To: Design office
Subject: Racing quadcopter frame for the schools' league

We run technology education for the region's secondary schools and are starting a drone racing league. We need a bare frame for a small racing quadcopter, delivered assembled. Pupils add the motors, electronics, camera and battery. We expect to buy 2,000 a year by open tender. Schools buy the other parts from several suppliers, so common sizes must fit.

The frame is in the 280 class: 280 mm between diagonally opposite motors, with propellers up to 5 inch (127 mm). It must take:
- motors with four M2 screws in a cross, 16 by 12 mm
- a 36 mm flight controller with M3 holes on a 30.5 mm square
- a 32 mm square board camera in the nose
- a battery of 75 x 35 x 25 mm and up to 190 g
- a radio receiver and a video transmitter, tied on

Without propellers it must fit a case of 300 x 260 x 110 mm inside. The bare frame should weigh no more than 150 g. Ready to fly, the craft weighs up to 680 g, and each motor pulls up to 8 N.

Beginners will crash it, mostly on damp grass. It should survive a 0.5 m fall onto two arms, and a 50 N knock on a motor seat or on the nose from ahead, from the side or from below. Camera and battery need protection. Pupils will pick the craft up by whatever is on top, so allow for 20 N there.

Batteries are changed between heats without tools. The camera and its surroundings must come free with one ordinary hand tool.

Bids are ranked on price, and we aim for 60 dollars a frame. The work would go to a circuit-board maker with a small assembly bench. There is no money for moulds or dies, and joining is done by hand with simple aids.

The designer's answer:

**1. What the crashes ask for**

Flight loads are small: 8 N up at each motor. The fall sets the sizes. If 0.68 kg drops 0.5 m and stops in 15 mm of turf and flex (my assumption), the force is 0.68 × 9.81 × 500 / 15 = 222 N. Two arms share it, and each arm stands on two feet, so a foot takes 55 N. The other cases are 50 N on a motor seat or the nose, and 20 N lifting at the top.

**2. One sheet for everything: 1.5 mm glass-epoxy**

- With no money for moulds, the frame is built from flat plates. The maker drills and routs FR4 board every day.
- Carbon sheet is lighter and stiffer, but it costs several times as much, and the bid is ranked on price.
- Plywood swells on damp grass, and slotted joints lose their fit.
- Thickness: about 45,700 mm² of sheet remains after the openings. At 1.5 mm and 1.9 g/cm³ that is 130 g, or 132 g with the screws and nuts. Sheet of 2 mm would give 174 g and miss the limit. Sheet of 1 mm would raise the arm stresses by half, which leaves almost nothing in a fall.

All 26 plates, in twelve shapes, nest on the same panels.

**3. Arms at 65 degrees to the long axis**

The motors sit on a 198 mm square. From a motor 99 mm off the centreline to a root 21.5 mm off it, an arm at 65° is 85.5 mm long. Pointed at the centre (45°) it would be 110 mm, with more bending. Straight out (90°) it would be 77.5 mm, but the upper deck would have to reach past the motor line, to over 200 mm instead of 190 mm.

A 127 mm propeller clears the camera cage by 99 − 63.5 − 21.5 = 14 mm, and its neighbour by 71 mm. A 6 inch one would clear the cage by only 1.3 mm, so 5 inch is the limit.

**4. Channel arms that are also the legs**

A flat arm 15 mm wide and 4 mm thick would survive the fall. But its second moment is 15 × 4³ / 12 = 80 mm⁴, it needs a second sheet thickness, and it needs separate legs. I use a 15 mm top plate on two upright webs 11.5 mm deep. The webs alone give about 320 mm⁴ at their weakest section, for about the same material. Each web runs down into a foot, which puts the lower deck 14.5 mm off the ground.

The weakest section is at the outer root tab. The web is 11.1 mm deep there and has a 4.2 mm hexagon in it, so Z = 29 mm³.
- Landing: 55 N × 47.7 mm / 29 = 90 MPa.
- Knock on the motor seat: 50 N × 74.3 mm / 58 (two webs) = 64 MPa.
- Thrust: 8 N × 74.3 mm / 58 = 10 MPa.

FR4 bears about 415 MPa in bending lengthwise, but only 345 MPa crosswise, and I count on the lower figure. The relief cut beside the tab raises the local stress, so here it dips only 0.2 mm into the web. I estimate a peak of 200 to 255 MPa in the fall, still to be tested.

**5. A shallow box for the electronics**

Two waisted decks stand 13 mm apart, joined by the arm webs and two body webs. They are 79 mm wide where the arms enter and about 47 mm at the waist. The body webs leave 37.9 mm between them for the 36 mm controller, which is screwed from below through seats on the 30.5 mm square. It slides in from the tail, where the arm roots leave 36.7 mm between them.

Motor wires drop through a 10 mm hexagon in each arm top and run inside the 12 mm channel to the gap between the decks. Narrow speed controllers can lie in that channel.

**6. A cage that slides on and locks with one screw**

A cage bonded to the decks would block access, and a broken nose would scrap the frame. A top plate on four posts needs eight screws. Instead, two arched sides, 40 mm apart inside, carry the cross plates and slide onto the deck noses from the front.

- **Height:** the upper deck alone guides the cage, in a 1.7 mm slot. The jaws stay 0.4 mm below the lower deck, so variation in the bonded stack cannot jam them.
- **Stop:** the ends of the upper slots. Bevels leave the deck's nose a 0.5 mm land, so a head-on 50 N on one side gives 50 / (0.5 × 1.5) = 67 MPa.
- **Sideways:** each side stands between a horn and a notch of the lower deck, with 0.15 mm free on each face.
- **Lock:** one M3 screw through a foot plate under the rear legs. With all 20 N of lift at the tail, the foot plate's bars see 10 × 16.5 / 2.44 = 68 MPa.

The battery lies on the upper deck under the arch and goes in from the side. It has 40 mm of width and over 30 mm of height. A strap round both decks at the waist, which the school adds, holds it. The nose reaches 31 mm ahead of the camera plate. I leave its tips unjoined, because a bar there would cross the picture.

**7. Joints that find their own place**

Slots are 1.65 mm wide for 1.5 mm sheet. Tabs have a 0.4 mm lead-in, and reliefs at the root so that their shoulders seat. Each batch of sheet is measured and the slots follow it.

**Making**
- Drill the round holes, rout the openings and outlines, then bevel the tab tips and the upper deck's nose.
- Bought parts: one M3 × 5 cap screw with a locking patch, one M3 broaching nut, and four nylon M3 × 10 cap screws with nylon nuts.
- Scuff the tabs, seat each joint dry, then wick in thin cyanoacrylate, so that no film lifts a shoulder.

**Assembly**
1. Stand the body webs in the lower deck, square them and tack them.
2. For each arm, join two webs on their tie and glue a nylon nut under its hole. Stand them in the lower deck, add the arm top, run its screw down until it just bears, and lock the thread with glue.
3. Press the nut into the upper deck from below. Lay the deck over all the tabs, check both diagonals and bond.
4. Set the three cross plates in one cage side, add the other side, then the foot plate, and bond.
5. Let both units cure flat for a day. Slide the cage on and fit its screw.

**Service**
- Take the battery out and remove the cage's screw with a 2.5 mm hex key. Draw the cage forward 9.5 mm until the jaws are free, and lift it off.

**Check against the brief**

Four changes asked for below are still missing from the model that follows, and all four hold up its release.
- 280 mm diagonal, 5 inch propellers: met, 14 mm to the cage.
- Motor, controller, camera and battery sizes: met. The controller passes the arm roots with only 0.3 mm a side. The camera board laps its window by 3.25 mm a side; the plate has no screw holes for it, so the school ties or tapes it on.
- Receiver and transmitter: met, tied to the slots of the roof plate and rear ladder.
- Case 300 × 260 × 110 mm: met, 254 × 229 × 93 mm.
- Mass 150 g: met at 132 g without the changes, to be weighed again with them. My own budget was 120 g, and I accept the excess to keep 1.5 mm sheet. A 1.6 mm batch would give 141 g, and two full plates beside the battery would add 2 × 75 × 25 × 1.6 × 0.0019 = 11 g. Small openings must bring that pair down to 7 g, which leaves 2 g: 1 g for the screws and nuts at the arm roots, and 1 g for the cross plate. Nothing then remains for glue, mask and a wider lower deck, so the limit isn't shown to be kept; what the other plates can lose has to be worked out.
- 8 N thrust: met in the plates, 10 of 345 MPa at the arm root. Glue holds the arm top down on its webs; that bond is to be tested. If glue alone held it and failed in flight, a running propeller could break loose near pupils, so a nylon M3 screw also binds each arm top to the tie between its webs. With the glue gone and the arm top prying on its webs 5 mm behind the screw, the screw takes 8 × 24.5 / 5 = 39 N. That is 8 MPa in its 5 mm² core, and 36 MPa of bending in the tie. The arm roots are still held between the decks by glue alone, and thrust pries the decks apart there with 8 × 85.5 / 15 = 46 N. That bond is to be tested too, and a nylon M3 × 20 screw and nut must bind both decks through the M3 holes at each root.
- 0.5 m fall: to be tested. I expect the arms to reach their limit near 0.7 m. The fall also pries the decks apart at each root, with 110 × 58.9 / 15 = 432 N, nine times as much as thrust does. The bond and the screw there have to be worked out for it.
- 50 N on a motor seat: to be tested, 64 MPa before local peaks.
- 50 N on the nose, head on: met at the stop, 67 MPa against the 240 MPa or so that FR4 bears on edge.
- 50 N from below: to be tested. The lower deck at the arm slots is the weak place, at an estimated 335 MPa. That is only 3% under the crosswise strength, so how much more width it needs there must be settled before release.
- 50 N from the side on one tip: missed. Above about 30 N the camera plate's bond may crack. Its tabs stay in their slots and it can be glued again. The plates may break too: an estimated 375 MPa is more than FR4 bears crosswise. The open nose is the cause. A second cross plate must join the sides ahead of the camera plate, below the picture; its place, and the load on glue and plates at 50 N, have to be worked out.
- 20 N lift: met in the plates, with 68 MPa in the foot plate and at most 20 × 14 / 1.5 = 187 MPa in the upper deck's 4 mm bar between the tail slots, of 345 MPa. The rear legs hold the foot plate by glue alone, at an average of under 2 MPa; that bond is to be tested.
- Protection: partly met, and missed at the battery's sides. The cage guards the battery from above and a camera up to 30 mm deep, but the camera stays open to the front and the battery to the sides. A crushed or cut pack can burn, so a stiff plate under the strap must cover each side of it and be crash-tested. How the two stay in place while a battery is changed has to be worked out. Question to the league: may the lens stay bare in front?
- Damp grass: the sheet suits it; the glue is to be tested.
- Battery without tools, camera with one tool: met as drawn, by a strap opened by hand and a 2.5 mm hex key. The battery's side plates must keep it so.
- 60 dollars: not costed. Board sheet of one thickness, no moulds, and only four kinds of bought part serve it. What the changes add has to be costed too. So do the bench hours: 2,000 a year is 8 frames a day over 250 days, and whether a small bench can bond that many isn't shown.

design.py (build123d, millimetres) builds the pieces and their assembly, and ends with product, the parts list, where each made piece names the folder of its shop programs. Its other words: bodies: what moves as one, the first standing still; joins: how the copies of a body hold; joints: a tree, each at 0 in the pose drawn; after: joints that move first; holds_by: the pair that keeps a setting, or hand, or load; loose: taken away before the rest moves; stops: copies that meet at the end of a range; order: each copy with the way it comes from, and how far; show: about six seconds of the product at work; comes_out: pulls right out; carries: the load of its use; yearly: how many are made in a year; spec: the ratings, loads, sizes and flows of such a product.

FILE: design.py
"""Racing quadcopter frame: a bare kit of routed glass-epoxy plates, tabbed and bonded, with a slide-on cage that one screw locks.

x runs from nose to tail. Every plate is drawn flat on z = 0; arm webs and cage sides have their height above the floor as y.
"""
import math

from build123d import *


# Sheet, tabs and slots
MATERIAL = "FR4"  # glass-epoxy board without copper, under black mask
T = 1.5  # stock laminate, the core of a 1.6 board; each batch is measured and entered here, and all slots follow
PLAY = 0.15  # slot over sheet: the bond line
END_PLAY = 0.3  # notch over tab, where both are routed
RELIEF_R = 0.6  # beside each tab, so that its shoulder seats
ROOT_RELIEF_DIP = 0.2  # where an arm bends most, the relief only clips the shoulder
LEAD_IN = 0.4  # all round each tab's tip
TAB_SINK = 0.2  # the arms' tabs end below the deck's top, where the cage slides
SLOT_ENDS = 1.3  # what the round ends add to a slot, over its tab's length
FINE_R, WINDOW_R = 0.6, 1.2  # corners of small and of large openings
M3_HOLE = 3.2

# Layout
DIAGONAL = 280
MOTOR_XY = DIAGONAL / 2 * math.cos(math.radians(45))
PROPELLER, TIP_GAP = 127, 5  # 5 inch is the largest that the frame takes: 6 inch would pass the cage by only 1
ARM_ANGLE = 65  # from the long axis
PAD_Z = 29  # top of the motor pads, underside of the upper deck
DECK_GAP = 13
BELLY_Z = PAD_Z - DECK_GAP  # top of the lower deck
DECK_Z = PAD_Z + T  # top of the upper deck

# Both decks; y is given for the right half
DECK_END_X, DECK_END_Y = 95, 23
SHOULDER_X, SHOULDER_Y = 59.5, 39.5
WAIST_Y = 23.3
POST_XS, POST_Y = (-37.5, 32), 18.5
WIRE_HOLE_AT = (-48.5, 24.5)
SMALL_HEX_AF = 9

# Upper deck
UPPER_WIRE_HOLE = 9
BIG_HEX_XS, BIG_HEX_AF = (-44, 38), 22
MID_HEX_X, MID_HEX_AF = -3, 12
SMALL_HEX_PITCH, SMALL_HEX_Y = 35, 8.7
NOSE_BEVEL = 0.5  # on both faces: leads into the cage's slots, and clears their corners of this radius
NOSE_FORK = [(-100, 16.5), (-88.5, 16.5), (-78.5, 0)]
BRACE_SIDE = [(-84.5, 16.4), (-75, 3.5), (-65.5, 16.4)]
BRACE_REAR = [(-71, 0), (-61, -15), (-61, 15)]
HIP_WINDOW = [(54.5, 2), (69, 2), (69, 12.5), (54.5, 19.5)]
TAIL_SLOT, TAIL_SLOT_R = [(73.5, 2), (80.5, 2), (80.5, 22.5), (76.5, 22.5), (73.5, 16)], 2
TIE_WINDOW, TIE_WINDOW_Y, TIE_WINDOW_R = (6.5, 13.5), 11, 1.5

# Lower deck
LOWER_WIRE_HOLE = 6
STRAP_SLOT, STRAP_PITCH, STRAP_Y = (18, 4.5), 33, 10
KEEL_SLOTS, KEEL_SLOT_W = ((-25, 10), (0, 25), (25, 10)), 5  # x and length
CROSS_SLOT_W, CROSS_SLOT_TIP_Y = 5.2, 2
CONTROLLER_HOLES = 30.5  # M3 square of a 36 mm flight controller, on which the cross slots' outer ends are centred
HIP_HEX_AT = (48, 19)
REAR_HEX_X, REAR_HEX_AF = 53, 16
CHIN_WINDOW = [(-90, -4.5), (-73, -4.5), (-68, 0), (-73, 4.5), (-90, 4.5)]
CHEEK_WINDOW = [(-90, 8.5), (-72, 8.5), (-78.5, 22.5), (-90, 17)]
THROAT_WINDOW = [(-62, 2), (-47, 2), (-47.5, 7), (-54.5, 19.5), (-67.5, 13.5)]
TAIL_WINDOW = [(67, 2.5), (89.5, 2.5), (89.5, 19.5), (77.5, 25.5)]
GUIDE_LUG, GUIDE_TAPER = 7, 2  # centres the cage between its sides, from 2 aside
HORN_L, HORN_W = 5.5, 6  # at each corner of the lug: backs a cage side almost up to the camera plate

# Body web
BODY_WEB_Y, BODY_WEB_L = 19.7, 51
BODY_END_TAB, BODY_MID_TAB = 8.5, 11
BODY_TABS = [(0, BODY_MID_TAB), *[(side * (BODY_WEB_L - BODY_END_TAB) / 2, BODY_END_TAB) for side in (-1, 1)]]
BODY_WINDOW, BODY_WINDOW_PITCH = (18, 6), 23.5

# Arm; x runs outward along it, from the motor axis
ARM_ROOT_X, ARM_GAP = -85.5, 12
ARM_W, ARM_WEB_Y = ARM_GAP + 2 * T, (ARM_GAP + T) / 2
FLARE_X, FLARE_R = -36, 50
PAD_X, PAD_R = 2, 13.5
SHAFT_HOLE = 6.5
MOTOR_BASE, MOTOR_SCREW_HOLE = (16, 12), 2.2  # M2 cross of 1806 and 2204 outrunners
ARM_HEX_X, ARM_HEX_AF = -31, 10
ARM_HOLES = [(-42.5, 4.5), (-51.5, 6.8), (-63, 6.8)]  # x and diameter
ARM_POST_X = -77.5
ARM_TAB, ROOT_TAB = 4.5, 3
PAD_TAB_X, NECK_TAB_X, DECK_TAB_X = -12.3, -45.8, -77
ROOT_TABS = [(DECK_TAB_X, ARM_TAB), (ARM_ROOT_X + ROOT_TAB / 2, ROOT_TAB)]
WEB_TOP, ROOT_TAB_TOP = PAD_Z - T, DECK_Z - TAB_SINK
WEB_END_X = -3.5
FOOT = [(-37, BELLY_Z), (-29.3, 0), (-24, 0), (WEB_END_X, 15.5)]
FOOT_R = 3
FOOT_HOLE_AT, FOOT_HOLE = (-22, 13.3), 10
FOOT_EYE_AT = (-31.3, 14.6)
WEB_HEX_X, WEB_HEX_PITCH, WEB_HEXES, WEB_HEX_AF = -55.2, 9, 5, 4.2
TIE_X, TIE_Z = -19.5, 23.5
TIE_L = 12
ARM_SCREW_L, ARM_NUT_AF, ARM_NUT_H = 10, 5.5, 2.4  # nylon M3: holds the arm top to its tie, should the glue fail

# Cage
CAGE_GAP = 40
CAGE_TAB = 4
NOSE_AT, NOSE_R = (-116, 34.5), 24.5
NOSE_WINDOW_R, NOSE_BAR, CAGE_WINDOW_R = 18, 6, 3
CHIN_Z, JAW_X, TONGUE_X = 11.5, -85.5, -92
FORK_PLAY = 0.2  # under the upper deck, which alone guides the cage in height and stops it
STACK_PLAY = 0.4  # under the lower deck: room for the bonded stack; the jaw bears only in a crash
JAW_LAND, JAW_RAMP = 3.5, 0.8  # the jaw bears just behind the deck's notch, and falls away from there as a lead-in
BROW_ANGLE = 116  # where the back leaves the nose
BACK, CROWN, BEND, RUMP = (-60, 78.3), (16, 93), (37, 88.1), (56.4, 73.5)
CROWN_R = 35
HEEL_X, TOE_X, TOE_H = 81.5, 94, 0.8
LEG_NOTCH = [(62.8, 48.5), (64.3, 51.5), (50.7, 66.7), (48, 65)]
LEG_NOTCH_R = 1.5
ARCH_BEND, ARCH_TOP, ARCH_FRONT, ARCH_HAUNCH, ARCH_FOOT_X = (33, 76), (15, 80.3), (-35, 66), (-52.5, 52.7), -58.3
ARCH_R = 22
BAY_WINDOW = [(-56.5, 56.7), (-69.3, 69.8), (-100, 60.3), (-100, 37), (-67.3, 37)]
BAY_WINDOW_BELLY = (-63, 47.3)
RAIL_HOLE_AT, RAIL_PITCH, RAIL_ANGLE = (-56.2, 73.1), 10.25, 12
RAIL_HOLES = (6.2, 5.8, 5.5, 5.1, 4.7, 4.2, 3.2)
CAGE_EYES = [(-104.3, 55.9), (-55.6, 65.4)]
LEG_SLOT, LEG_SLOT_W = [(48.6, 77.2), (64.7, 60.3), (80, 42.4)], 2.4
BEND_SLOT, BEND_SLOT_W = [(23.7, 86.2), (32, 83.7), (39.7, 80.1)], 3  # in the right side only
CAGE_TRAVEL = 25  # the jaws are free after 9.5
assert MOTOR_XY - PROPELLER / 2 - (CAGE_GAP / 2 + T) > TIP_GAP, "the front propellers must clear the cage"

# Cross plates of the cage: where each lies in the side (x, height, slope), and its tabs along its length
CAMERA_AT, CAMERA_H, CAMERA_TAB, CAMERA_TAB_XS = (-109, 33.7, 90), 39, 7, (-8.5, 8.5)
CAMERA_WINDOW, CAMERA_NOTCH = 25.5, (3, 14)  # takes a 32 mm board camera
ROOF_AT, ROOF_L = (-20, 75.4, 16), 66.5
ROOF_TAB_XS = (-(ROOF_L - CAGE_TAB) / 2, 0, (ROOF_L - CAGE_TAB) / 2)
ROOF_SLOT_XS, ROOF_HOLE, ROOF_HOLE_PITCH = (-25, -14, 14, 25), 8, 10
ROOF_PANEL, ROOF_PANEL_R = (18, 32), 2
LADDER_AT, LADDER_L, LADDER_PITCH = (58.3, 59.2, -49), 39, 11
LADDER_TAB_XS = (-(LADDER_L - CAGE_TAB) / 2, (LADDER_L - CAGE_TAB) / 2)
RUNG_SLOT = (30, 5.6)
FOOT_PLATE_L, FOOT_TAB = 13, 5.5

# Cage lock: one M3 screw through the foot plate, into a nut that stays in the upper deck
LOCK_X, LOCK_HOLE = 87.5, 3.4
SCREW_D, SCREW_L, SCREW_PITCH = 3, 5, 0.5  # ISO 4762
HEAD_D, HEAD_H, KEY_AF, KEY_DEPTH, SCREW_CHAMFER = 5.5, 3, 2.5, 1.3, 0.3
NUT_D, NUT_H, NUT_HOLE, NUT_SHANK_L = 5.56, 1.5, 4.2, 1.5  # broaching nut for laminates, PEM KF2-M3
NUT_SHANK = 4.25  # its knurl is 4.68 across and cuts its own grooves in the hole
SCREW_OUT = 360 * (SCREW_L + 1) / SCREW_PITCH  # degrees that lift it clear of the foot plate

# Each arm's place in plan: on its motor axis, pointing outward
ARMS = [Pos(i * MOTOR_XY, j * MOTOR_XY) * Rot(Z=j * (90 - i * (90 - ARM_ANGLE))) for i in (-1, 1) for j in (-1, 1)]


def rounded(corners, radius=WINDOW_R):
    """A window with straight sides and the cutter's corners."""
    with BuildSketch() as window:
        Polygon(*corners, align=None)
        fillet(window.vertices(), radius)
    return window.sketch


def hexagon(across_flats, turn=0):
    """A six-sided opening; unturned, two corners lie on x."""
    with BuildSketch() as opening:
        RegularPolygon(across_flats / 2, 6, major_radius=False, rotation=turn)
        fillet(opening.vertices(), FINE_R if across_flats < SMALL_HEX_AF else WINDOW_R)
    return opening.sketch


def pair(sketch):
    """An opening of the right half, and its twin on the left."""
    return [sketch, sketch.mirror(Plane.XZ)]


def tab(length, height=T):
    """A tab on a shoulder along x, pointing to +y."""
    with BuildSketch() as tongue:
        Rectangle(length, height, align=(Align.CENTER, Align.MIN))
    return tongue.sketch


def tips(plate, *levels):
    """The rims of the tabs that end at these values of y."""
    ends = [face for face in plate.faces().filter_by(Axis.Y) if any(math.isclose(face.center().Y, y) for y in levels)]
    return [edge for face in ends for edge in face.edges()]


def reliefs(length, dip=RELIEF_R):
    """The cutter's two dips into the shoulder, through the corners of a tab."""
    rise = RELIEF_R - dip
    with BuildSketch() as dips:
        with Locations((0, rise)), GridLocations(length + 2 * math.sqrt(RELIEF_R**2 - rise**2), 0, 2, 1):
            Circle(RELIEF_R)
    return dips.sketch


def slot(tab_length):
    """The round-ended slot for a tab."""
    with BuildSketch() as opening:
        SlotOverall(tab_length + SLOT_ENDS, T + PLAY)
    return opening.sketch


def notch(tab_length):
    """The notch for a tab, in an edge along x that faces +y, with its corners relieved."""
    width, depth = tab_length + END_PLAY, T + PLAY / 2
    with BuildSketch() as opening:
        Rectangle(width, 2 * depth)
        with Locations((0, -depth)), GridLocations(width - 2 * RELIEF_R, 0, 2, 1):
            Circle(RELIEF_R)
    return opening.sketch


def both_edges(x, width):
    """Two places across a plate of this width, each facing out of its edge."""
    return [Location((x, width / 2), 0), Location((x, -width / 2), 180)]


def tabbed(length, width, tabs):
    """A plate between two others, with tabs (x, length) on both edges."""
    with BuildPart() as plate:
        with BuildSketch():
            Rectangle(length, width)
            for x, tab_length in tabs:
                with Locations(*both_edges(x, width)):
                    add(tab(tab_length))
                    add(reliefs(tab_length), mode=Mode.SUBTRACT)
        extrude(amount=T)
        chamfer(tips(plate, -width / 2 - T, width / 2 + T), LEAD_IN)
    return plate.part


def deck():
    """What both decks share: the waisted outline, the slots for all webs, and the post holes."""
    with BuildSketch() as plate:
        with BuildLine():
            Polyline((-SHOULDER_X, SHOULDER_Y), (-DECK_END_X, DECK_END_Y), (-DECK_END_X, 0),
                     (DECK_END_X, 0), (DECK_END_X, DECK_END_Y), (SHOULDER_X, SHOULDER_Y))
            ThreePointArc((SHOULDER_X, SHOULDER_Y), (0, WAIST_Y), (-SHOULDER_X, SHOULDER_Y))
        make_face()
        mirror(about=Plane.XZ)
        for x, length in ROOT_TABS:
            with Locations(*ARMS), Locations(*both_edges(x, 2 * ARM_WEB_Y)):
                add(slot(length), mode=Mode.SUBTRACT)
        for x, length in BODY_TABS:
            with Locations(*both_edges(x, 2 * BODY_WEB_Y)):
                add(slot(length), mode=Mode.SUBTRACT)
        with Locations(*[arm * Pos(ARM_POST_X, 0) for arm in ARMS], *[Pos(x, y) for x in POST_XS for y in (-POST_Y, POST_Y)]):
            Circle(M3_HOLE / 2, mode=Mode.SUBTRACT)
    return plate.sketch


def lock_openings(hole):
    """The lock's hole and the two tie windows that foot plate and upper deck share."""
    with BuildSketch() as openings:
        Circle(hole / 2)
        with GridLocations(0, 2 * TIE_WINDOW_Y, 1, 2):
            RectangleRounded(*TIE_WINDOW, TIE_WINDOW_R)
    return openings.sketch


def make_upper_deck():
    with BuildPart() as upper_deck:
        extrude(deck(), T)
        with BuildSketch():
            add(rounded([*NOSE_FORK, *[(x, -y) for x, y in NOSE_FORK[1::-1]]]))
            add(pair(rounded(BRACE_SIDE)))
            add(rounded(BRACE_REAR))
            with Locations(*[(x, 0) for x in BIG_HEX_XS]):
                add(hexagon(BIG_HEX_AF, 90))
            with Locations((MID_HEX_X, 0)):
                add(hexagon(MID_HEX_AF))
                with GridLocations(SMALL_HEX_PITCH, 2 * SMALL_HEX_Y, 2, 2):
                    add(hexagon(SMALL_HEX_AF, 90))
            with Locations(*both_edges(WIRE_HOLE_AT[0], 2 * WIRE_HOLE_AT[1])):
                Circle(UPPER_WIRE_HOLE / 2)
            add(pair(rounded(HIP_WINDOW)))
            add(pair(rounded(TAIL_SLOT, TAIL_SLOT_R)))
            with Locations((LOCK_X, 0)):
                add(lock_openings(NUT_HOLE))
        extrude(amount=T, mode=Mode.SUBTRACT)
        chamfer(upper_deck.edges().filter_by(Axis.Y).group_by(Axis.X)[0], NOSE_BEVEL)
    return upper_deck.part


def make_lower_deck():
    # A cross slot's flanks meet at 45 degrees, and the round between them is the seat of a controller screw.
    seat_r, point = M3_HOLE / 2, CROSS_SLOT_W / 2
    flank, peak = CONTROLLER_HOLES / 2 - seat_r, CONTROLLER_HOLES / 2 + seat_r / math.tan(math.radians(45 / 2))
    cross_slot = [(flank, peak), (flank, CROSS_SLOT_TIP_Y + point), (flank + point, CROSS_SLOT_TIP_Y),
                  (flank + CROSS_SLOT_W, CROSS_SLOT_TIP_Y + point), (flank + CROSS_SLOT_W, peak - CROSS_SLOT_W)]
    lug_x, lug_y, cheek_y = -DECK_END_X - GUIDE_LUG, (CAGE_GAP - END_PLAY) / 2, (CAGE_GAP + END_PLAY) / 2 + T
    horn_x, horn_y = lug_x - HORN_L, lug_y - HORN_W
    lug = [(-DECK_END_X, lug_y), (horn_x + GUIDE_TAPER, lug_y), (horn_x, lug_y - GUIDE_TAPER), (horn_x, horn_y), (lug_x, horn_y)]
    with BuildPart() as lower_deck:
        with BuildSketch() as outline:
            add(deck())
            Polygon(*lug, *[(x, -y) for x, y in reversed(lug)], align=None)
            fillet([outline.vertices().sort_by_distance((lug_x, y, 0))[0] for y in (-horn_y, horn_y)], WINDOW_R)
            # Each cage side stands in a notch: its outer cheek and the horn hold the side against a sideways knock
            with Locations(*both_edges(-DECK_END_X, CAGE_GAP + T)):
                SlotCenterToCenter(2 * (DECK_END_X + TONGUE_X + END_PLAY), T + END_PLAY, mode=Mode.SUBTRACT)
            chamfer([outline.vertices().sort_by_distance((-DECK_END_X, y, 0))[0] for y in (-cheek_y, cheek_y)], LEAD_IN)
        extrude(amount=T)
        with BuildSketch():
            add(rounded(CHIN_WINDOW))
            for corners in (CHEEK_WINDOW, THROAT_WINDOW, TAIL_WINDOW):
                add(pair(rounded(corners)))
            with GridLocations(STRAP_PITCH, 2 * STRAP_Y, 3, 2):
                RectangleRounded(*STRAP_SLOT, WINDOW_R)
            for x, slot_length in KEEL_SLOTS:
                with Locations((x, 0)):
                    RectangleRounded(slot_length, KEEL_SLOT_W, WINDOW_R)
            with PolarLocations(0, 2):
                add(pair(rounded(cross_slot, seat_r)))
            with Locations(*both_edges(WIRE_HOLE_AT[0], 2 * WIRE_HOLE_AT[1])):
                Circle(LOWER_WIRE_HOLE / 2)
            with Locations(*both_edges(HIP_HEX_AT[0], 2 * HIP_HEX_AT[1])):
                add(hexagon(SMALL_HEX_AF, 90))
            with Locations((REAR_HEX_X, 0)):
                add(hexagon(REAR_HEX_AF))
        extrude(amount=T, mode=Mode.SUBTRACT)
    return lower_deck.part


def make_body_web():
    with BuildPart() as body_web:
        add(tabbed(BODY_WEB_L, DECK_GAP, BODY_TABS))
        with BuildSketch():
            with GridLocations(BODY_WINDOW_PITCH, 0, 2, 1):
                RectangleRounded(*BODY_WINDOW, WINDOW_R)
        extrude(amount=T, mode=Mode.SUBTRACT)
    return body_web.part


def make_arm_top():
    # The flank runs from the neck to the pad's circle, tangent to it.
    reach = math.hypot(PAD_X - FLARE_X, ARM_W / 2)
    flank = math.asin(PAD_R / reach) - math.atan2(ARM_W / 2, PAD_X - FLARE_X)
    pad_x, pad_y = PAD_X - PAD_R * math.sin(flank), PAD_R * math.cos(flank)
    root_notch = 2 * (DECK_TAB_X + ARM_TAB / 2 - ARM_ROOT_X)  # open to the root; under the deck
    with BuildPart() as arm_top:
        with BuildSketch() as paddle:
            with BuildLine():
                Polyline((pad_x, pad_y), (FLARE_X, ARM_W / 2), (ARM_ROOT_X, ARM_W / 2),
                         (ARM_ROOT_X, -ARM_W / 2), (FLARE_X, -ARM_W / 2), (pad_x, -pad_y))
                ThreePointArc((pad_x, -pad_y), (PAD_X + PAD_R, 0), (pad_x, pad_y))
            make_face()
            fillet(paddle.vertices().filter_by_position(Axis.X, FLARE_X - T, FLARE_X + T), FLARE_R)
        extrude(amount=T)
        with BuildSketch():
            Circle(SHAFT_HOLE / 2)
            with GridLocations(MOTOR_BASE[0], 0, 2, 1):
                Circle(MOTOR_SCREW_HOLE / 2)
            with GridLocations(0, MOTOR_BASE[1], 1, 2):
                Circle(MOTOR_SCREW_HOLE / 2)
            for x, diameter in [*ARM_HOLES, (TIE_X, M3_HOLE), (ARM_POST_X, M3_HOLE)]:
                with Locations((x, 0)):
                    Circle(diameter / 2)
            with Locations((ARM_HEX_X, 0)):
                add(hexagon(ARM_HEX_AF))
            with Locations(*both_edges(PAD_TAB_X, 2 * ARM_WEB_Y)):
                add(slot(ARM_TAB))
            with Locations(*both_edges(NECK_TAB_X, ARM_W)):
                add(notch(ARM_TAB))
            with Locations(*both_edges(ARM_ROOT_X, ARM_W)):
                add(notch(root_notch))
        extrude(amount=T, mode=Mode.SUBTRACT)
    return arm_top.part


def make_arm_web():
    with BuildPart() as arm_web:
        with BuildSketch() as outline:
            Polygon((ARM_ROOT_X, WEB_TOP), (ARM_ROOT_X, BELLY_Z), *FOOT, (WEB_END_X, WEB_TOP), align=None)
            fillet([v for v in outline.vertices() if v.X > ARM_ROOT_X + T and v.Y < WEB_TOP - T], FOOT_R)
            for x in (PAD_TAB_X, NECK_TAB_X):
                with Locations((x, WEB_TOP)):
                    add(tab(ARM_TAB))
                    add(reliefs(ARM_TAB), mode=Mode.SUBTRACT)
            for (x, length), dip in zip(ROOT_TABS, (ROOT_RELIEF_DIP, RELIEF_R)):
                with Locations((x, WEB_TOP)):  # past the arm top and into the upper deck
                    add(tab(length, ROOT_TAB_TOP - WEB_TOP))
                    add(reliefs(length, dip), mode=Mode.SUBTRACT)
                with Locations(Location((x, BELLY_Z), 180)):
                    add(tab(length))
                    add(reliefs(length, dip), mode=Mode.SUBTRACT)
        extrude(amount=T)
        chamfer(tips(arm_web, BELLY_Z - T, PAD_Z, ROOT_TAB_TOP), LEAD_IN)
        with BuildSketch():
            with Locations((WEB_HEX_X, (BELLY_Z + WEB_TOP) / 2)), GridLocations(WEB_HEX_PITCH, 0, WEB_HEXES, 1):
                add(hexagon(WEB_HEX_AF))
            with Locations(FOOT_HOLE_AT):
                Circle(FOOT_HOLE / 2)
            with Locations(FOOT_EYE_AT):
                Circle(M3_HOLE / 2)
            with Locations((TIE_X, TIE_Z)):
                add(slot(ARM_TAB))
        extrude(amount=T, mode=Mode.SUBTRACT)
    return arm_web.part


def make_arm_tie():
    with BuildPart() as arm_tie:
        add(tabbed(TIE_L, ARM_GAP, [(0, ARM_TAB)]))
        Hole(M3_HOLE / 2)  # under the hole of the arm top
    return arm_tie.part


def cage_outline():
    """A cage side's arch, with the fork that slides over the deck noses and the tab of its rear foot."""
    nose_x, nose_z = NOSE_AT
    chin = (nose_x - math.sqrt(NOSE_R**2 - (nose_z - CHIN_Z) ** 2), CHIN_Z)
    brow = (nose_x + NOSE_R * math.cos(math.radians(BROW_ANGLE)), nose_z + NOSE_R * math.sin(math.radians(BROW_ANGLE)))
    sole, jaw_top, tongue_top = DECK_Z + T, BELLY_Z - T - STACK_PLAY, PAD_Z - FORK_PLAY
    with BuildSketch() as outline:
        with BuildLine():
            ThreePointArc(chin, (nose_x - NOSE_R, nose_z), brow)
            ThreePointArc(brow, BACK, CROWN)
            ThreePointArc(CROWN, BEND, RUMP)
            Polyline(RUMP, (TOE_X, sole + TOE_H), (TOE_X, sole), (HEEL_X, sole), *LEG_NOTCH)
            ThreePointArc(LEG_NOTCH[-1], ARCH_BEND, ARCH_TOP)
            Line(ARCH_TOP, ARCH_FRONT)
            ThreePointArc(ARCH_FRONT, ARCH_HAUNCH, (ARCH_FOOT_X, DECK_Z))
            Polyline((ARCH_FOOT_X, DECK_Z), (-DECK_END_X, DECK_Z), (-DECK_END_X, tongue_top), (TONGUE_X, tongue_top),
                     (TONGUE_X, jaw_top), (TONGUE_X + JAW_LAND, jaw_top), (JAW_X, jaw_top - JAW_RAMP), (JAW_X, CHIN_Z), chin)
        make_face()
        stop = [((-DECK_END_X, z), NOSE_BEVEL) for z in (DECK_Z, tongue_top)]
        jaw_root = ((TONGUE_X, jaw_top), WINDOW_R)
        for corner, radius in [(CROWN, CROWN_R), (ARCH_TOP, ARCH_R), *[(p, LEG_NOTCH_R) for p in LEG_NOTCH], *stop, jaw_root]:
            fillet(outline.vertices().sort_by_distance((*corner, 0))[0], radius)
        for corner in [(TONGUE_X, tongue_top), (ARCH_FOOT_X, DECK_Z)]:
            chamfer(outline.vertices().sort_by_distance((*corner, 0))[0], LEAD_IN)
        with Locations(Location((LOCK_X, sole), 180)):
            add(tab(FOOT_TAB))
            add(reliefs(FOOT_TAB), mode=Mode.SUBTRACT)
    return outline.sketch


def cage_openings():
    """The windows, holes and tab slots that both cage sides have."""
    with BuildSketch() as openings:
        with Locations(NOSE_AT):
            Circle(NOSE_WINDOW_R)
            Rectangle(NOSE_R, 2 * NOSE_R, align=(Align.MIN, Align.CENTER), mode=Mode.SUBTRACT)
            Rectangle(2 * NOSE_R, NOSE_BAR, mode=Mode.SUBTRACT)
        with BuildLine():
            Polyline(*BAY_WINDOW)
            ThreePointArc(BAY_WINDOW[-1], BAY_WINDOW_BELLY, BAY_WINDOW[0])
        make_face()
        fillet(openings.vertices(), CAGE_WINDOW_R)
        for i, diameter in enumerate(RAIL_HOLES):
            with Locations(Location(RAIL_HOLE_AT, RAIL_ANGLE) * Pos(i * RAIL_PITCH, 0)):
                Circle(diameter / 2)
        with Locations(*CAGE_EYES):
            Circle(M3_HOLE / 2)
        SlotArc(Edge.make_three_point_arc(*LEG_SLOT), LEG_SLOT_W)
        for (x, z, slope), places, length in [(CAMERA_AT, CAMERA_TAB_XS, CAMERA_TAB), (ROOF_AT, ROOF_TAB_XS, CAGE_TAB), (LADDER_AT, LADDER_TAB_XS, CAGE_TAB)]:
            with Locations(*[Location((x, z), slope) * Pos(along, 0) for along in places]):
                add(slot(length))
    return openings.sketch


def make_left_cage_side():
    with BuildPart() as side:
        extrude(cage_outline(), T)
        chamfer(side.faces().sort_by_distance((LOCK_X, DECK_Z, T / 2))[0].edges(), LEAD_IN)
        extrude(cage_openings(), T, mode=Mode.SUBTRACT)
    return side.part


def make_right_cage_side():
    with BuildPart() as side:
        add(make_left_cage_side())
        with BuildSketch():
            SlotArc(Edge.make_three_point_arc(*BEND_SLOT), BEND_SLOT_W)
        extrude(amount=T, mode=Mode.SUBTRACT)
    return side.part


def make_camera_plate():
    with BuildPart() as camera_plate:
        add(tabbed(CAMERA_H, CAGE_GAP, [(x, CAMERA_TAB) for x in CAMERA_TAB_XS]))
        with BuildSketch() as window:
            Rectangle(CAMERA_WINDOW, CAMERA_WINDOW)
            with Locations((-CAMERA_WINDOW / 2, 0)):  # the camera's lead leaves here
                Rectangle(*CAMERA_NOTCH, align=(Align.MAX, Align.CENTER))
            fillet(window.vertices(), FINE_R)
        extrude(amount=T, mode=Mode.SUBTRACT)
    return camera_plate.part


def make_roof_plate():
    with BuildPart() as roof_plate:
        add(tabbed(ROOF_L, CAGE_GAP, [(x, CAGE_TAB) for x in ROOF_TAB_XS]))
        with BuildSketch():
            with Locations(*[(x, 0) for x in ROOF_SLOT_XS]):
                SlotOverall(*RUNG_SLOT, rotation=90)
            with GridLocations(0, ROOF_HOLE_PITCH, 1, 3):
                Circle(ROOF_HOLE / 2)
        extrude(amount=T, mode=Mode.SUBTRACT)
    return roof_plate.part


def make_rear_ladder():
    with BuildPart() as rear_ladder:
        add(tabbed(LADDER_L, CAGE_GAP, [(x, CAGE_TAB) for x in LADDER_TAB_XS]))
        with BuildSketch():
            with GridLocations(LADDER_PITCH, 0, 3, 1):
                SlotOverall(*RUNG_SLOT, rotation=90)
        extrude(amount=T, mode=Mode.SUBTRACT)
    return rear_ladder.part


def make_foot_plate():
    width = CAGE_GAP + 2 * T
    with BuildPart() as foot_plate:
        with BuildSketch():
            Rectangle(FOOT_PLATE_L, width)
            with Locations(*both_edges(0, width)):
                add(notch(FOOT_TAB), mode=Mode.SUBTRACT)
        extrude(amount=T)
        extrude(lock_openings(LOCK_HOLE), T, mode=Mode.SUBTRACT)
    return foot_plate.part


def make_screw(length):
    with BuildPart() as screw:
        Cylinder(HEAD_D / 2, HEAD_H, align=(Align.CENTER, Align.CENTER, Align.MIN))
        Cylinder(SCREW_D / 2, length, align=(Align.CENTER, Align.CENTER, Align.MAX))
        rims = screw.edges().filter_by(GeomType.CIRCLE).sort_by(Axis.Z)
        chamfer([rims[0], rims[-1]], SCREW_CHAMFER)
        with BuildSketch(Plane.XY.offset(HEAD_H)):
            RegularPolygon(KEY_AF / 2, 6, major_radius=False)
        extrude(amount=-KEY_DEPTH, mode=Mode.SUBTRACT)
    return screw.part


def make_lock_screw():
    return make_screw(SCREW_L)


def make_arm_screw():
    return make_screw(ARM_SCREW_L)


def make_arm_nut():
    with BuildPart() as nut:
        with BuildSketch():
            RegularPolygon(ARM_NUT_AF / 2, 6, major_radius=False)
            Circle(SCREW_D / 2, mode=Mode.SUBTRACT)
        extrude(amount=-ARM_NUT_H)
    return nut.part


def make_lock_nut():
    with BuildPart() as nut:
        Cylinder(NUT_D / 2, NUT_H, align=(Align.CENTER, Align.CENTER, Align.MAX))
        Cylinder(NUT_SHANK / 2, NUT_SHANK_L, align=(Align.CENTER, Align.CENTER, Align.MIN))
        Hole(SCREW_D / 2)
    return nut.part


def upright(y, z=0):
    """Stands a plate on edge along x, its middle plane at y."""
    return Pos(0, y + T / 2, z) * Rot(X=90)


def across(x, z, slope):
    """Lays a cross plate between the cage sides."""
    return Pos(x, 0, z) * Rot(Y=-slope) * Pos(0, 0, -T / 2)


if __name__ == "__main__":
    body_web, arm_top, arm_web, arm_tie = make_body_web(), make_arm_top(), make_arm_web(), make_arm_tie()
    arm_nut, arm_screw = make_arm_nut(), make_arm_screw()
    assembly = Compound(children=[
        Pos(0, 0, BELLY_Z - T) * make_lower_deck(),  # Lower deck-1
        Pos(0, 0, PAD_Z) * make_upper_deck(),  # Upper deck-1
        *[upright(y, BELLY_Z + DECK_GAP / 2) * body_web for y in (-BODY_WEB_Y, BODY_WEB_Y)],  # Body web
        *[arm * Pos(0, 0, WEB_TOP) * arm_top for arm in ARMS],  # Arm top
        *[arm * upright(y) * arm_web for arm in ARMS for y in (-ARM_WEB_Y, ARM_WEB_Y)],  # Arm web
        *[arm * Pos(TIE_X, 0, TIE_Z - T / 2) * arm_tie for arm in ARMS],  # Arm tie
        *[arm * Pos(TIE_X, 0, TIE_Z - T / 2) * arm_nut for arm in ARMS],  # Arm nut
        *[arm * Pos(TIE_X, 0, PAD_Z) * arm_screw for arm in ARMS],  # Arm screw
        upright(-(CAGE_GAP + T) / 2) * make_left_cage_side(),  # Left cage side-1
        upright((CAGE_GAP + T) / 2) * make_right_cage_side(),  # Right cage side-1
        across(*CAMERA_AT) * make_camera_plate(),  # Camera plate-1
        across(*ROOF_AT) * make_roof_plate(),  # Roof plate-1
        across(*LADDER_AT) * make_rear_ladder(),  # Rear ladder-1
        Pos(LOCK_X, 0, DECK_Z) * make_foot_plate(),  # Foot plate-1
        Pos(LOCK_X, 0, PAD_Z) * make_lock_nut(),  # Lock nut-1
        Pos(LOCK_X, 0, DECK_Z + T) * make_lock_screw(),  # Lock screw-1
    ])

PIECES = ["Lower deck", "Upper deck", "Body web", "Arm top", "Arm web", "Arm tie",
          "Left cage side", "Right cage side", "Camera plate", "Roof plate", "Rear ladder", "Foot plate"]
DECKS = ["Lower deck-1", "Upper deck-1"]
BODY_WEBS = ["Body web-1", "Body web-2"]
CAGE_SIDES = ["Left cage side-1", "Right cage side-1"]
CROSS_PLATES = ["Camera plate-1", "Roof plate-1", "Rear ladder-1"]
ARM_WEBS = {n: [f"Arm web-{2 * n - 1}", f"Arm web-{2 * n}"] for n in range(1, len(ARMS) + 1)}
UP, DOWN, RIGHT, FRONT, REAR = [0, 0, 1], [0, 0, -1], [0, 1, 0], [-1, 0, 0], [1, 0, 0]
THRUST, BATTERY_WEIGHT = 8, 2  # newtons: each 5 inch rotor at full throttle, and a 190 g pack
KNOCK, LIFT = 50, 20  # newtons: on the nose or a motor pad, and three times the flying weight when it is picked up by the cage
LANDING = 55  # newtons on a foot: 0.68 kg falls 0.5 m on two arms and stops in 15 mm
LEFT_SIDE_Y = -(CAGE_GAP + T) / 2
FOOT_AT = ARMS[0] * Pos((FOOT[1][0] + FOOT[2][0]) / 2, -ARM_WEB_Y)


def arm_steps(n):
    """Two webs are squeezed dry on their tie and stood in the lower deck, whose slots set their pitch; the top and its screw follow."""
    sideways = list(ARMS[n - 1].y_axis.direction)
    return [
        {"group": f"arm {n}", "steps": [
            {"put": [ARM_WEBS[n][0]]},
            {"put": [f"Arm tie-{n}"], "from": sideways, "travel": 10},
            {"put": [ARM_WEBS[n][1]], "from": sideways, "travel": 10},
            {"put": [f"Arm nut-{n}"], "from": DOWN, "travel": 10}]},
        {"put": [f"@arm {n}"], "from": UP, "travel": 20},
        {"put": [f"Arm top-{n}"], "from": UP, "travel": 10},
        {"put": [f"Arm screw-{n}"], "from": UP, "travel": 20}]


# The kit is sold bare: motors, propellers, boards, cables and battery are the builder's, so it has no drives.
product = {
    "name": "Racing quadcopter frame",
    "yearly": 2000,
    "pieces": {
        **{name: {"folder": name.lower().replace(" ", "_"), "material": MATERIAL, "finish": "#24232a plastic"} for name in PIECES},
        "Lock screw": {"bought": f"ISO4762 M{SCREW_D}x{SCREW_L}", "finish": "blackened steel"},  # with a nylon locking patch
        "Arm screw": {"bought": f"ISO4762 M{SCREW_D}x{ARM_SCREW_L}", "finish": "#24232a plastic", "material": "nylon", "grams": 0.15},
        "Arm nut": {"bought": "hexagon nut M3, nylon", "finish": "#24232a plastic", "material": "nylon", "grams": 0.05,
                    "threads": [{"male": False, "d": SCREW_D, "pitch": SCREW_PITCH, "from": [0, 0, 0], "to": [0, 0, -ARM_NUT_H]}]},
        "Lock nut": {"bought": "knurled broaching nut M3 (PEM KF2-M3)", "finish": "zinc steel", "material": "steel", "grams": 0.3,
                     "threads": [{"male": False, "d": SCREW_D, "pitch": SCREW_PITCH, "from": [0, 0, NUT_SHANK_L], "to": [0, 0, -NUT_H]}]}},
    "bodies": {"frame": DECKS, "cage": [*CAGE_SIDES, *CROSS_PLATES, "Foot plate-1"], "lock screw": ["Lock screw-1"]},
    # Every joint is seated dry, with its tabs scuffed; thin cyanoacrylate is then wicked in, so no film lies under a shoulder.
    "joins": [
        ["Lock nut-1", "Upper deck-1", "press"],
        *[[web, plate, "glue"] for web in BODY_WEBS for plate in DECKS],
        *[[web, plate, "glue"] for n, webs in ARM_WEBS.items() for web in webs for plate in (f"Arm top-{n}", f"Arm tie-{n}", *DECKS)],
        *[[f"Arm top-{n}", "Upper deck-1", "glue"] for n in ARM_WEBS],
        *[[f"Arm nut-{n}", piece, "glue"] for n in ARM_WEBS for piece in (f"Arm tie-{n}", f"Arm screw-{n}")],  # locks the thread
        *[[plate, side, "glue"] for plate in (*CROSS_PLATES, "Foot plate-1") for side in CAGE_SIDES]],
    "joints": [
        {"name": "lock", "type": "screw", "on": "frame", "moves": "lock screw", "at": [LOCK_X, 0, DECK_Z + T], "axis": UP,
         "pitch": SCREW_PITCH, "range": [0, SCREW_OUT], "comes_out": True},
        # Locked, the cage is fast. With the screw out it only lies on the deck, is drawn forward and then lifted away
        {"name": "cage", "type": "slide", "on": "frame", "moves": "cage", "at": [-DECK_END_X, 0, PAD_Z], "axis": FRONT,
         "range": [0, CAGE_TRAVEL], "after": {"lock": SCREW_OUT}, "loose": True, "holds_by": ["Lock screw-1", "Foot plate-1"]}],
    "stops": [{"joint": "lock", "at": 0, "between": ["Lock screw-1", "Foot plate-1"]},
              {"joint": "cage", "at": 0, "between": ["Left cage side-1", "Upper deck-1"]}],
    # Body webs and cross plates are held square and tacked (20 s) before the closing plate comes; the whole cures flat for a day.
    "order": [
        {"put": ["Lower deck-1"]},
        {"put": BODY_WEBS, "from": UP, "travel": 20},
        *[step for n in ARM_WEBS for step in arm_steps(n)],
        {"group": "upper deck", "steps": [{"put": ["Upper deck-1"]}, {"put": ["Lock nut-1"], "from": DOWN, "travel": 10}]},
        {"put": ["@upper deck"], "from": UP, "travel": 20},
        {"group": "cage", "steps": [
            {"put": ["Left cage side-1"]},
            {"put": CROSS_PLATES, "from": RIGHT, "travel": 10},
            {"put": ["Right cage side-1"], "from": RIGHT, "travel": 10},
            {"put": ["Foot plate-1"], "from": DOWN, "travel": 10}]},
        {"put": ["@cage"], "path": [[-CAGE_TRAVEL, 0, 0], [0, 0, 40]]},
        {"put": ["Lock screw-1"], "from": UP, "travel": 20}],
    "show": [{"move": {"lock": SCREW_OUT}, "seconds": 1.5}, {"move": {"cage": CAGE_TRAVEL}, "seconds": 1.5},
             {"move": {"cage": 0}, "seconds": 1.5}, {"move": {"lock": 0}, "seconds": 1.5}],
    "carries": [{"on": ["Upper deck-1"], "newtons": BATTERY_WEIGHT}],
    "spec": {"grams": 120,
             "mates": [["Lower deck-1", f"holes {CONTROLLER_HOLES}"]],
             "loads": [
                 *[{"on": f"Arm top-{n}", "newtons": THRUST, "way": UP, "at": [arm.position.X, arm.position.Y, PAD_Z]} for n, arm in enumerate(ARMS, 1)],
                 {"on": "Arm web-1", "newtons": LANDING, "way": UP, "at": list(FOOT_AT.position)},
                 {"on": "Arm top-1", "newtons": KNOCK, "way": DOWN, "at": [-MOTOR_XY, -MOTOR_XY, PAD_Z]},
                 *[{"on": "Left cage side-1", "newtons": KNOCK, "way": way, "at": [NOSE_AT[0] - NOSE_R, LEFT_SIDE_Y, NOSE_AT[1]]} for way in (REAR, RIGHT)],
                 {"on": "Left cage side-1", "newtons": KNOCK, "way": UP, "at": [NOSE_AT[0], LEFT_SIDE_Y, CHIN_Z]},
                 {"on": "Roof plate-1", "newtons": LIFT, "way": UP}]},
}
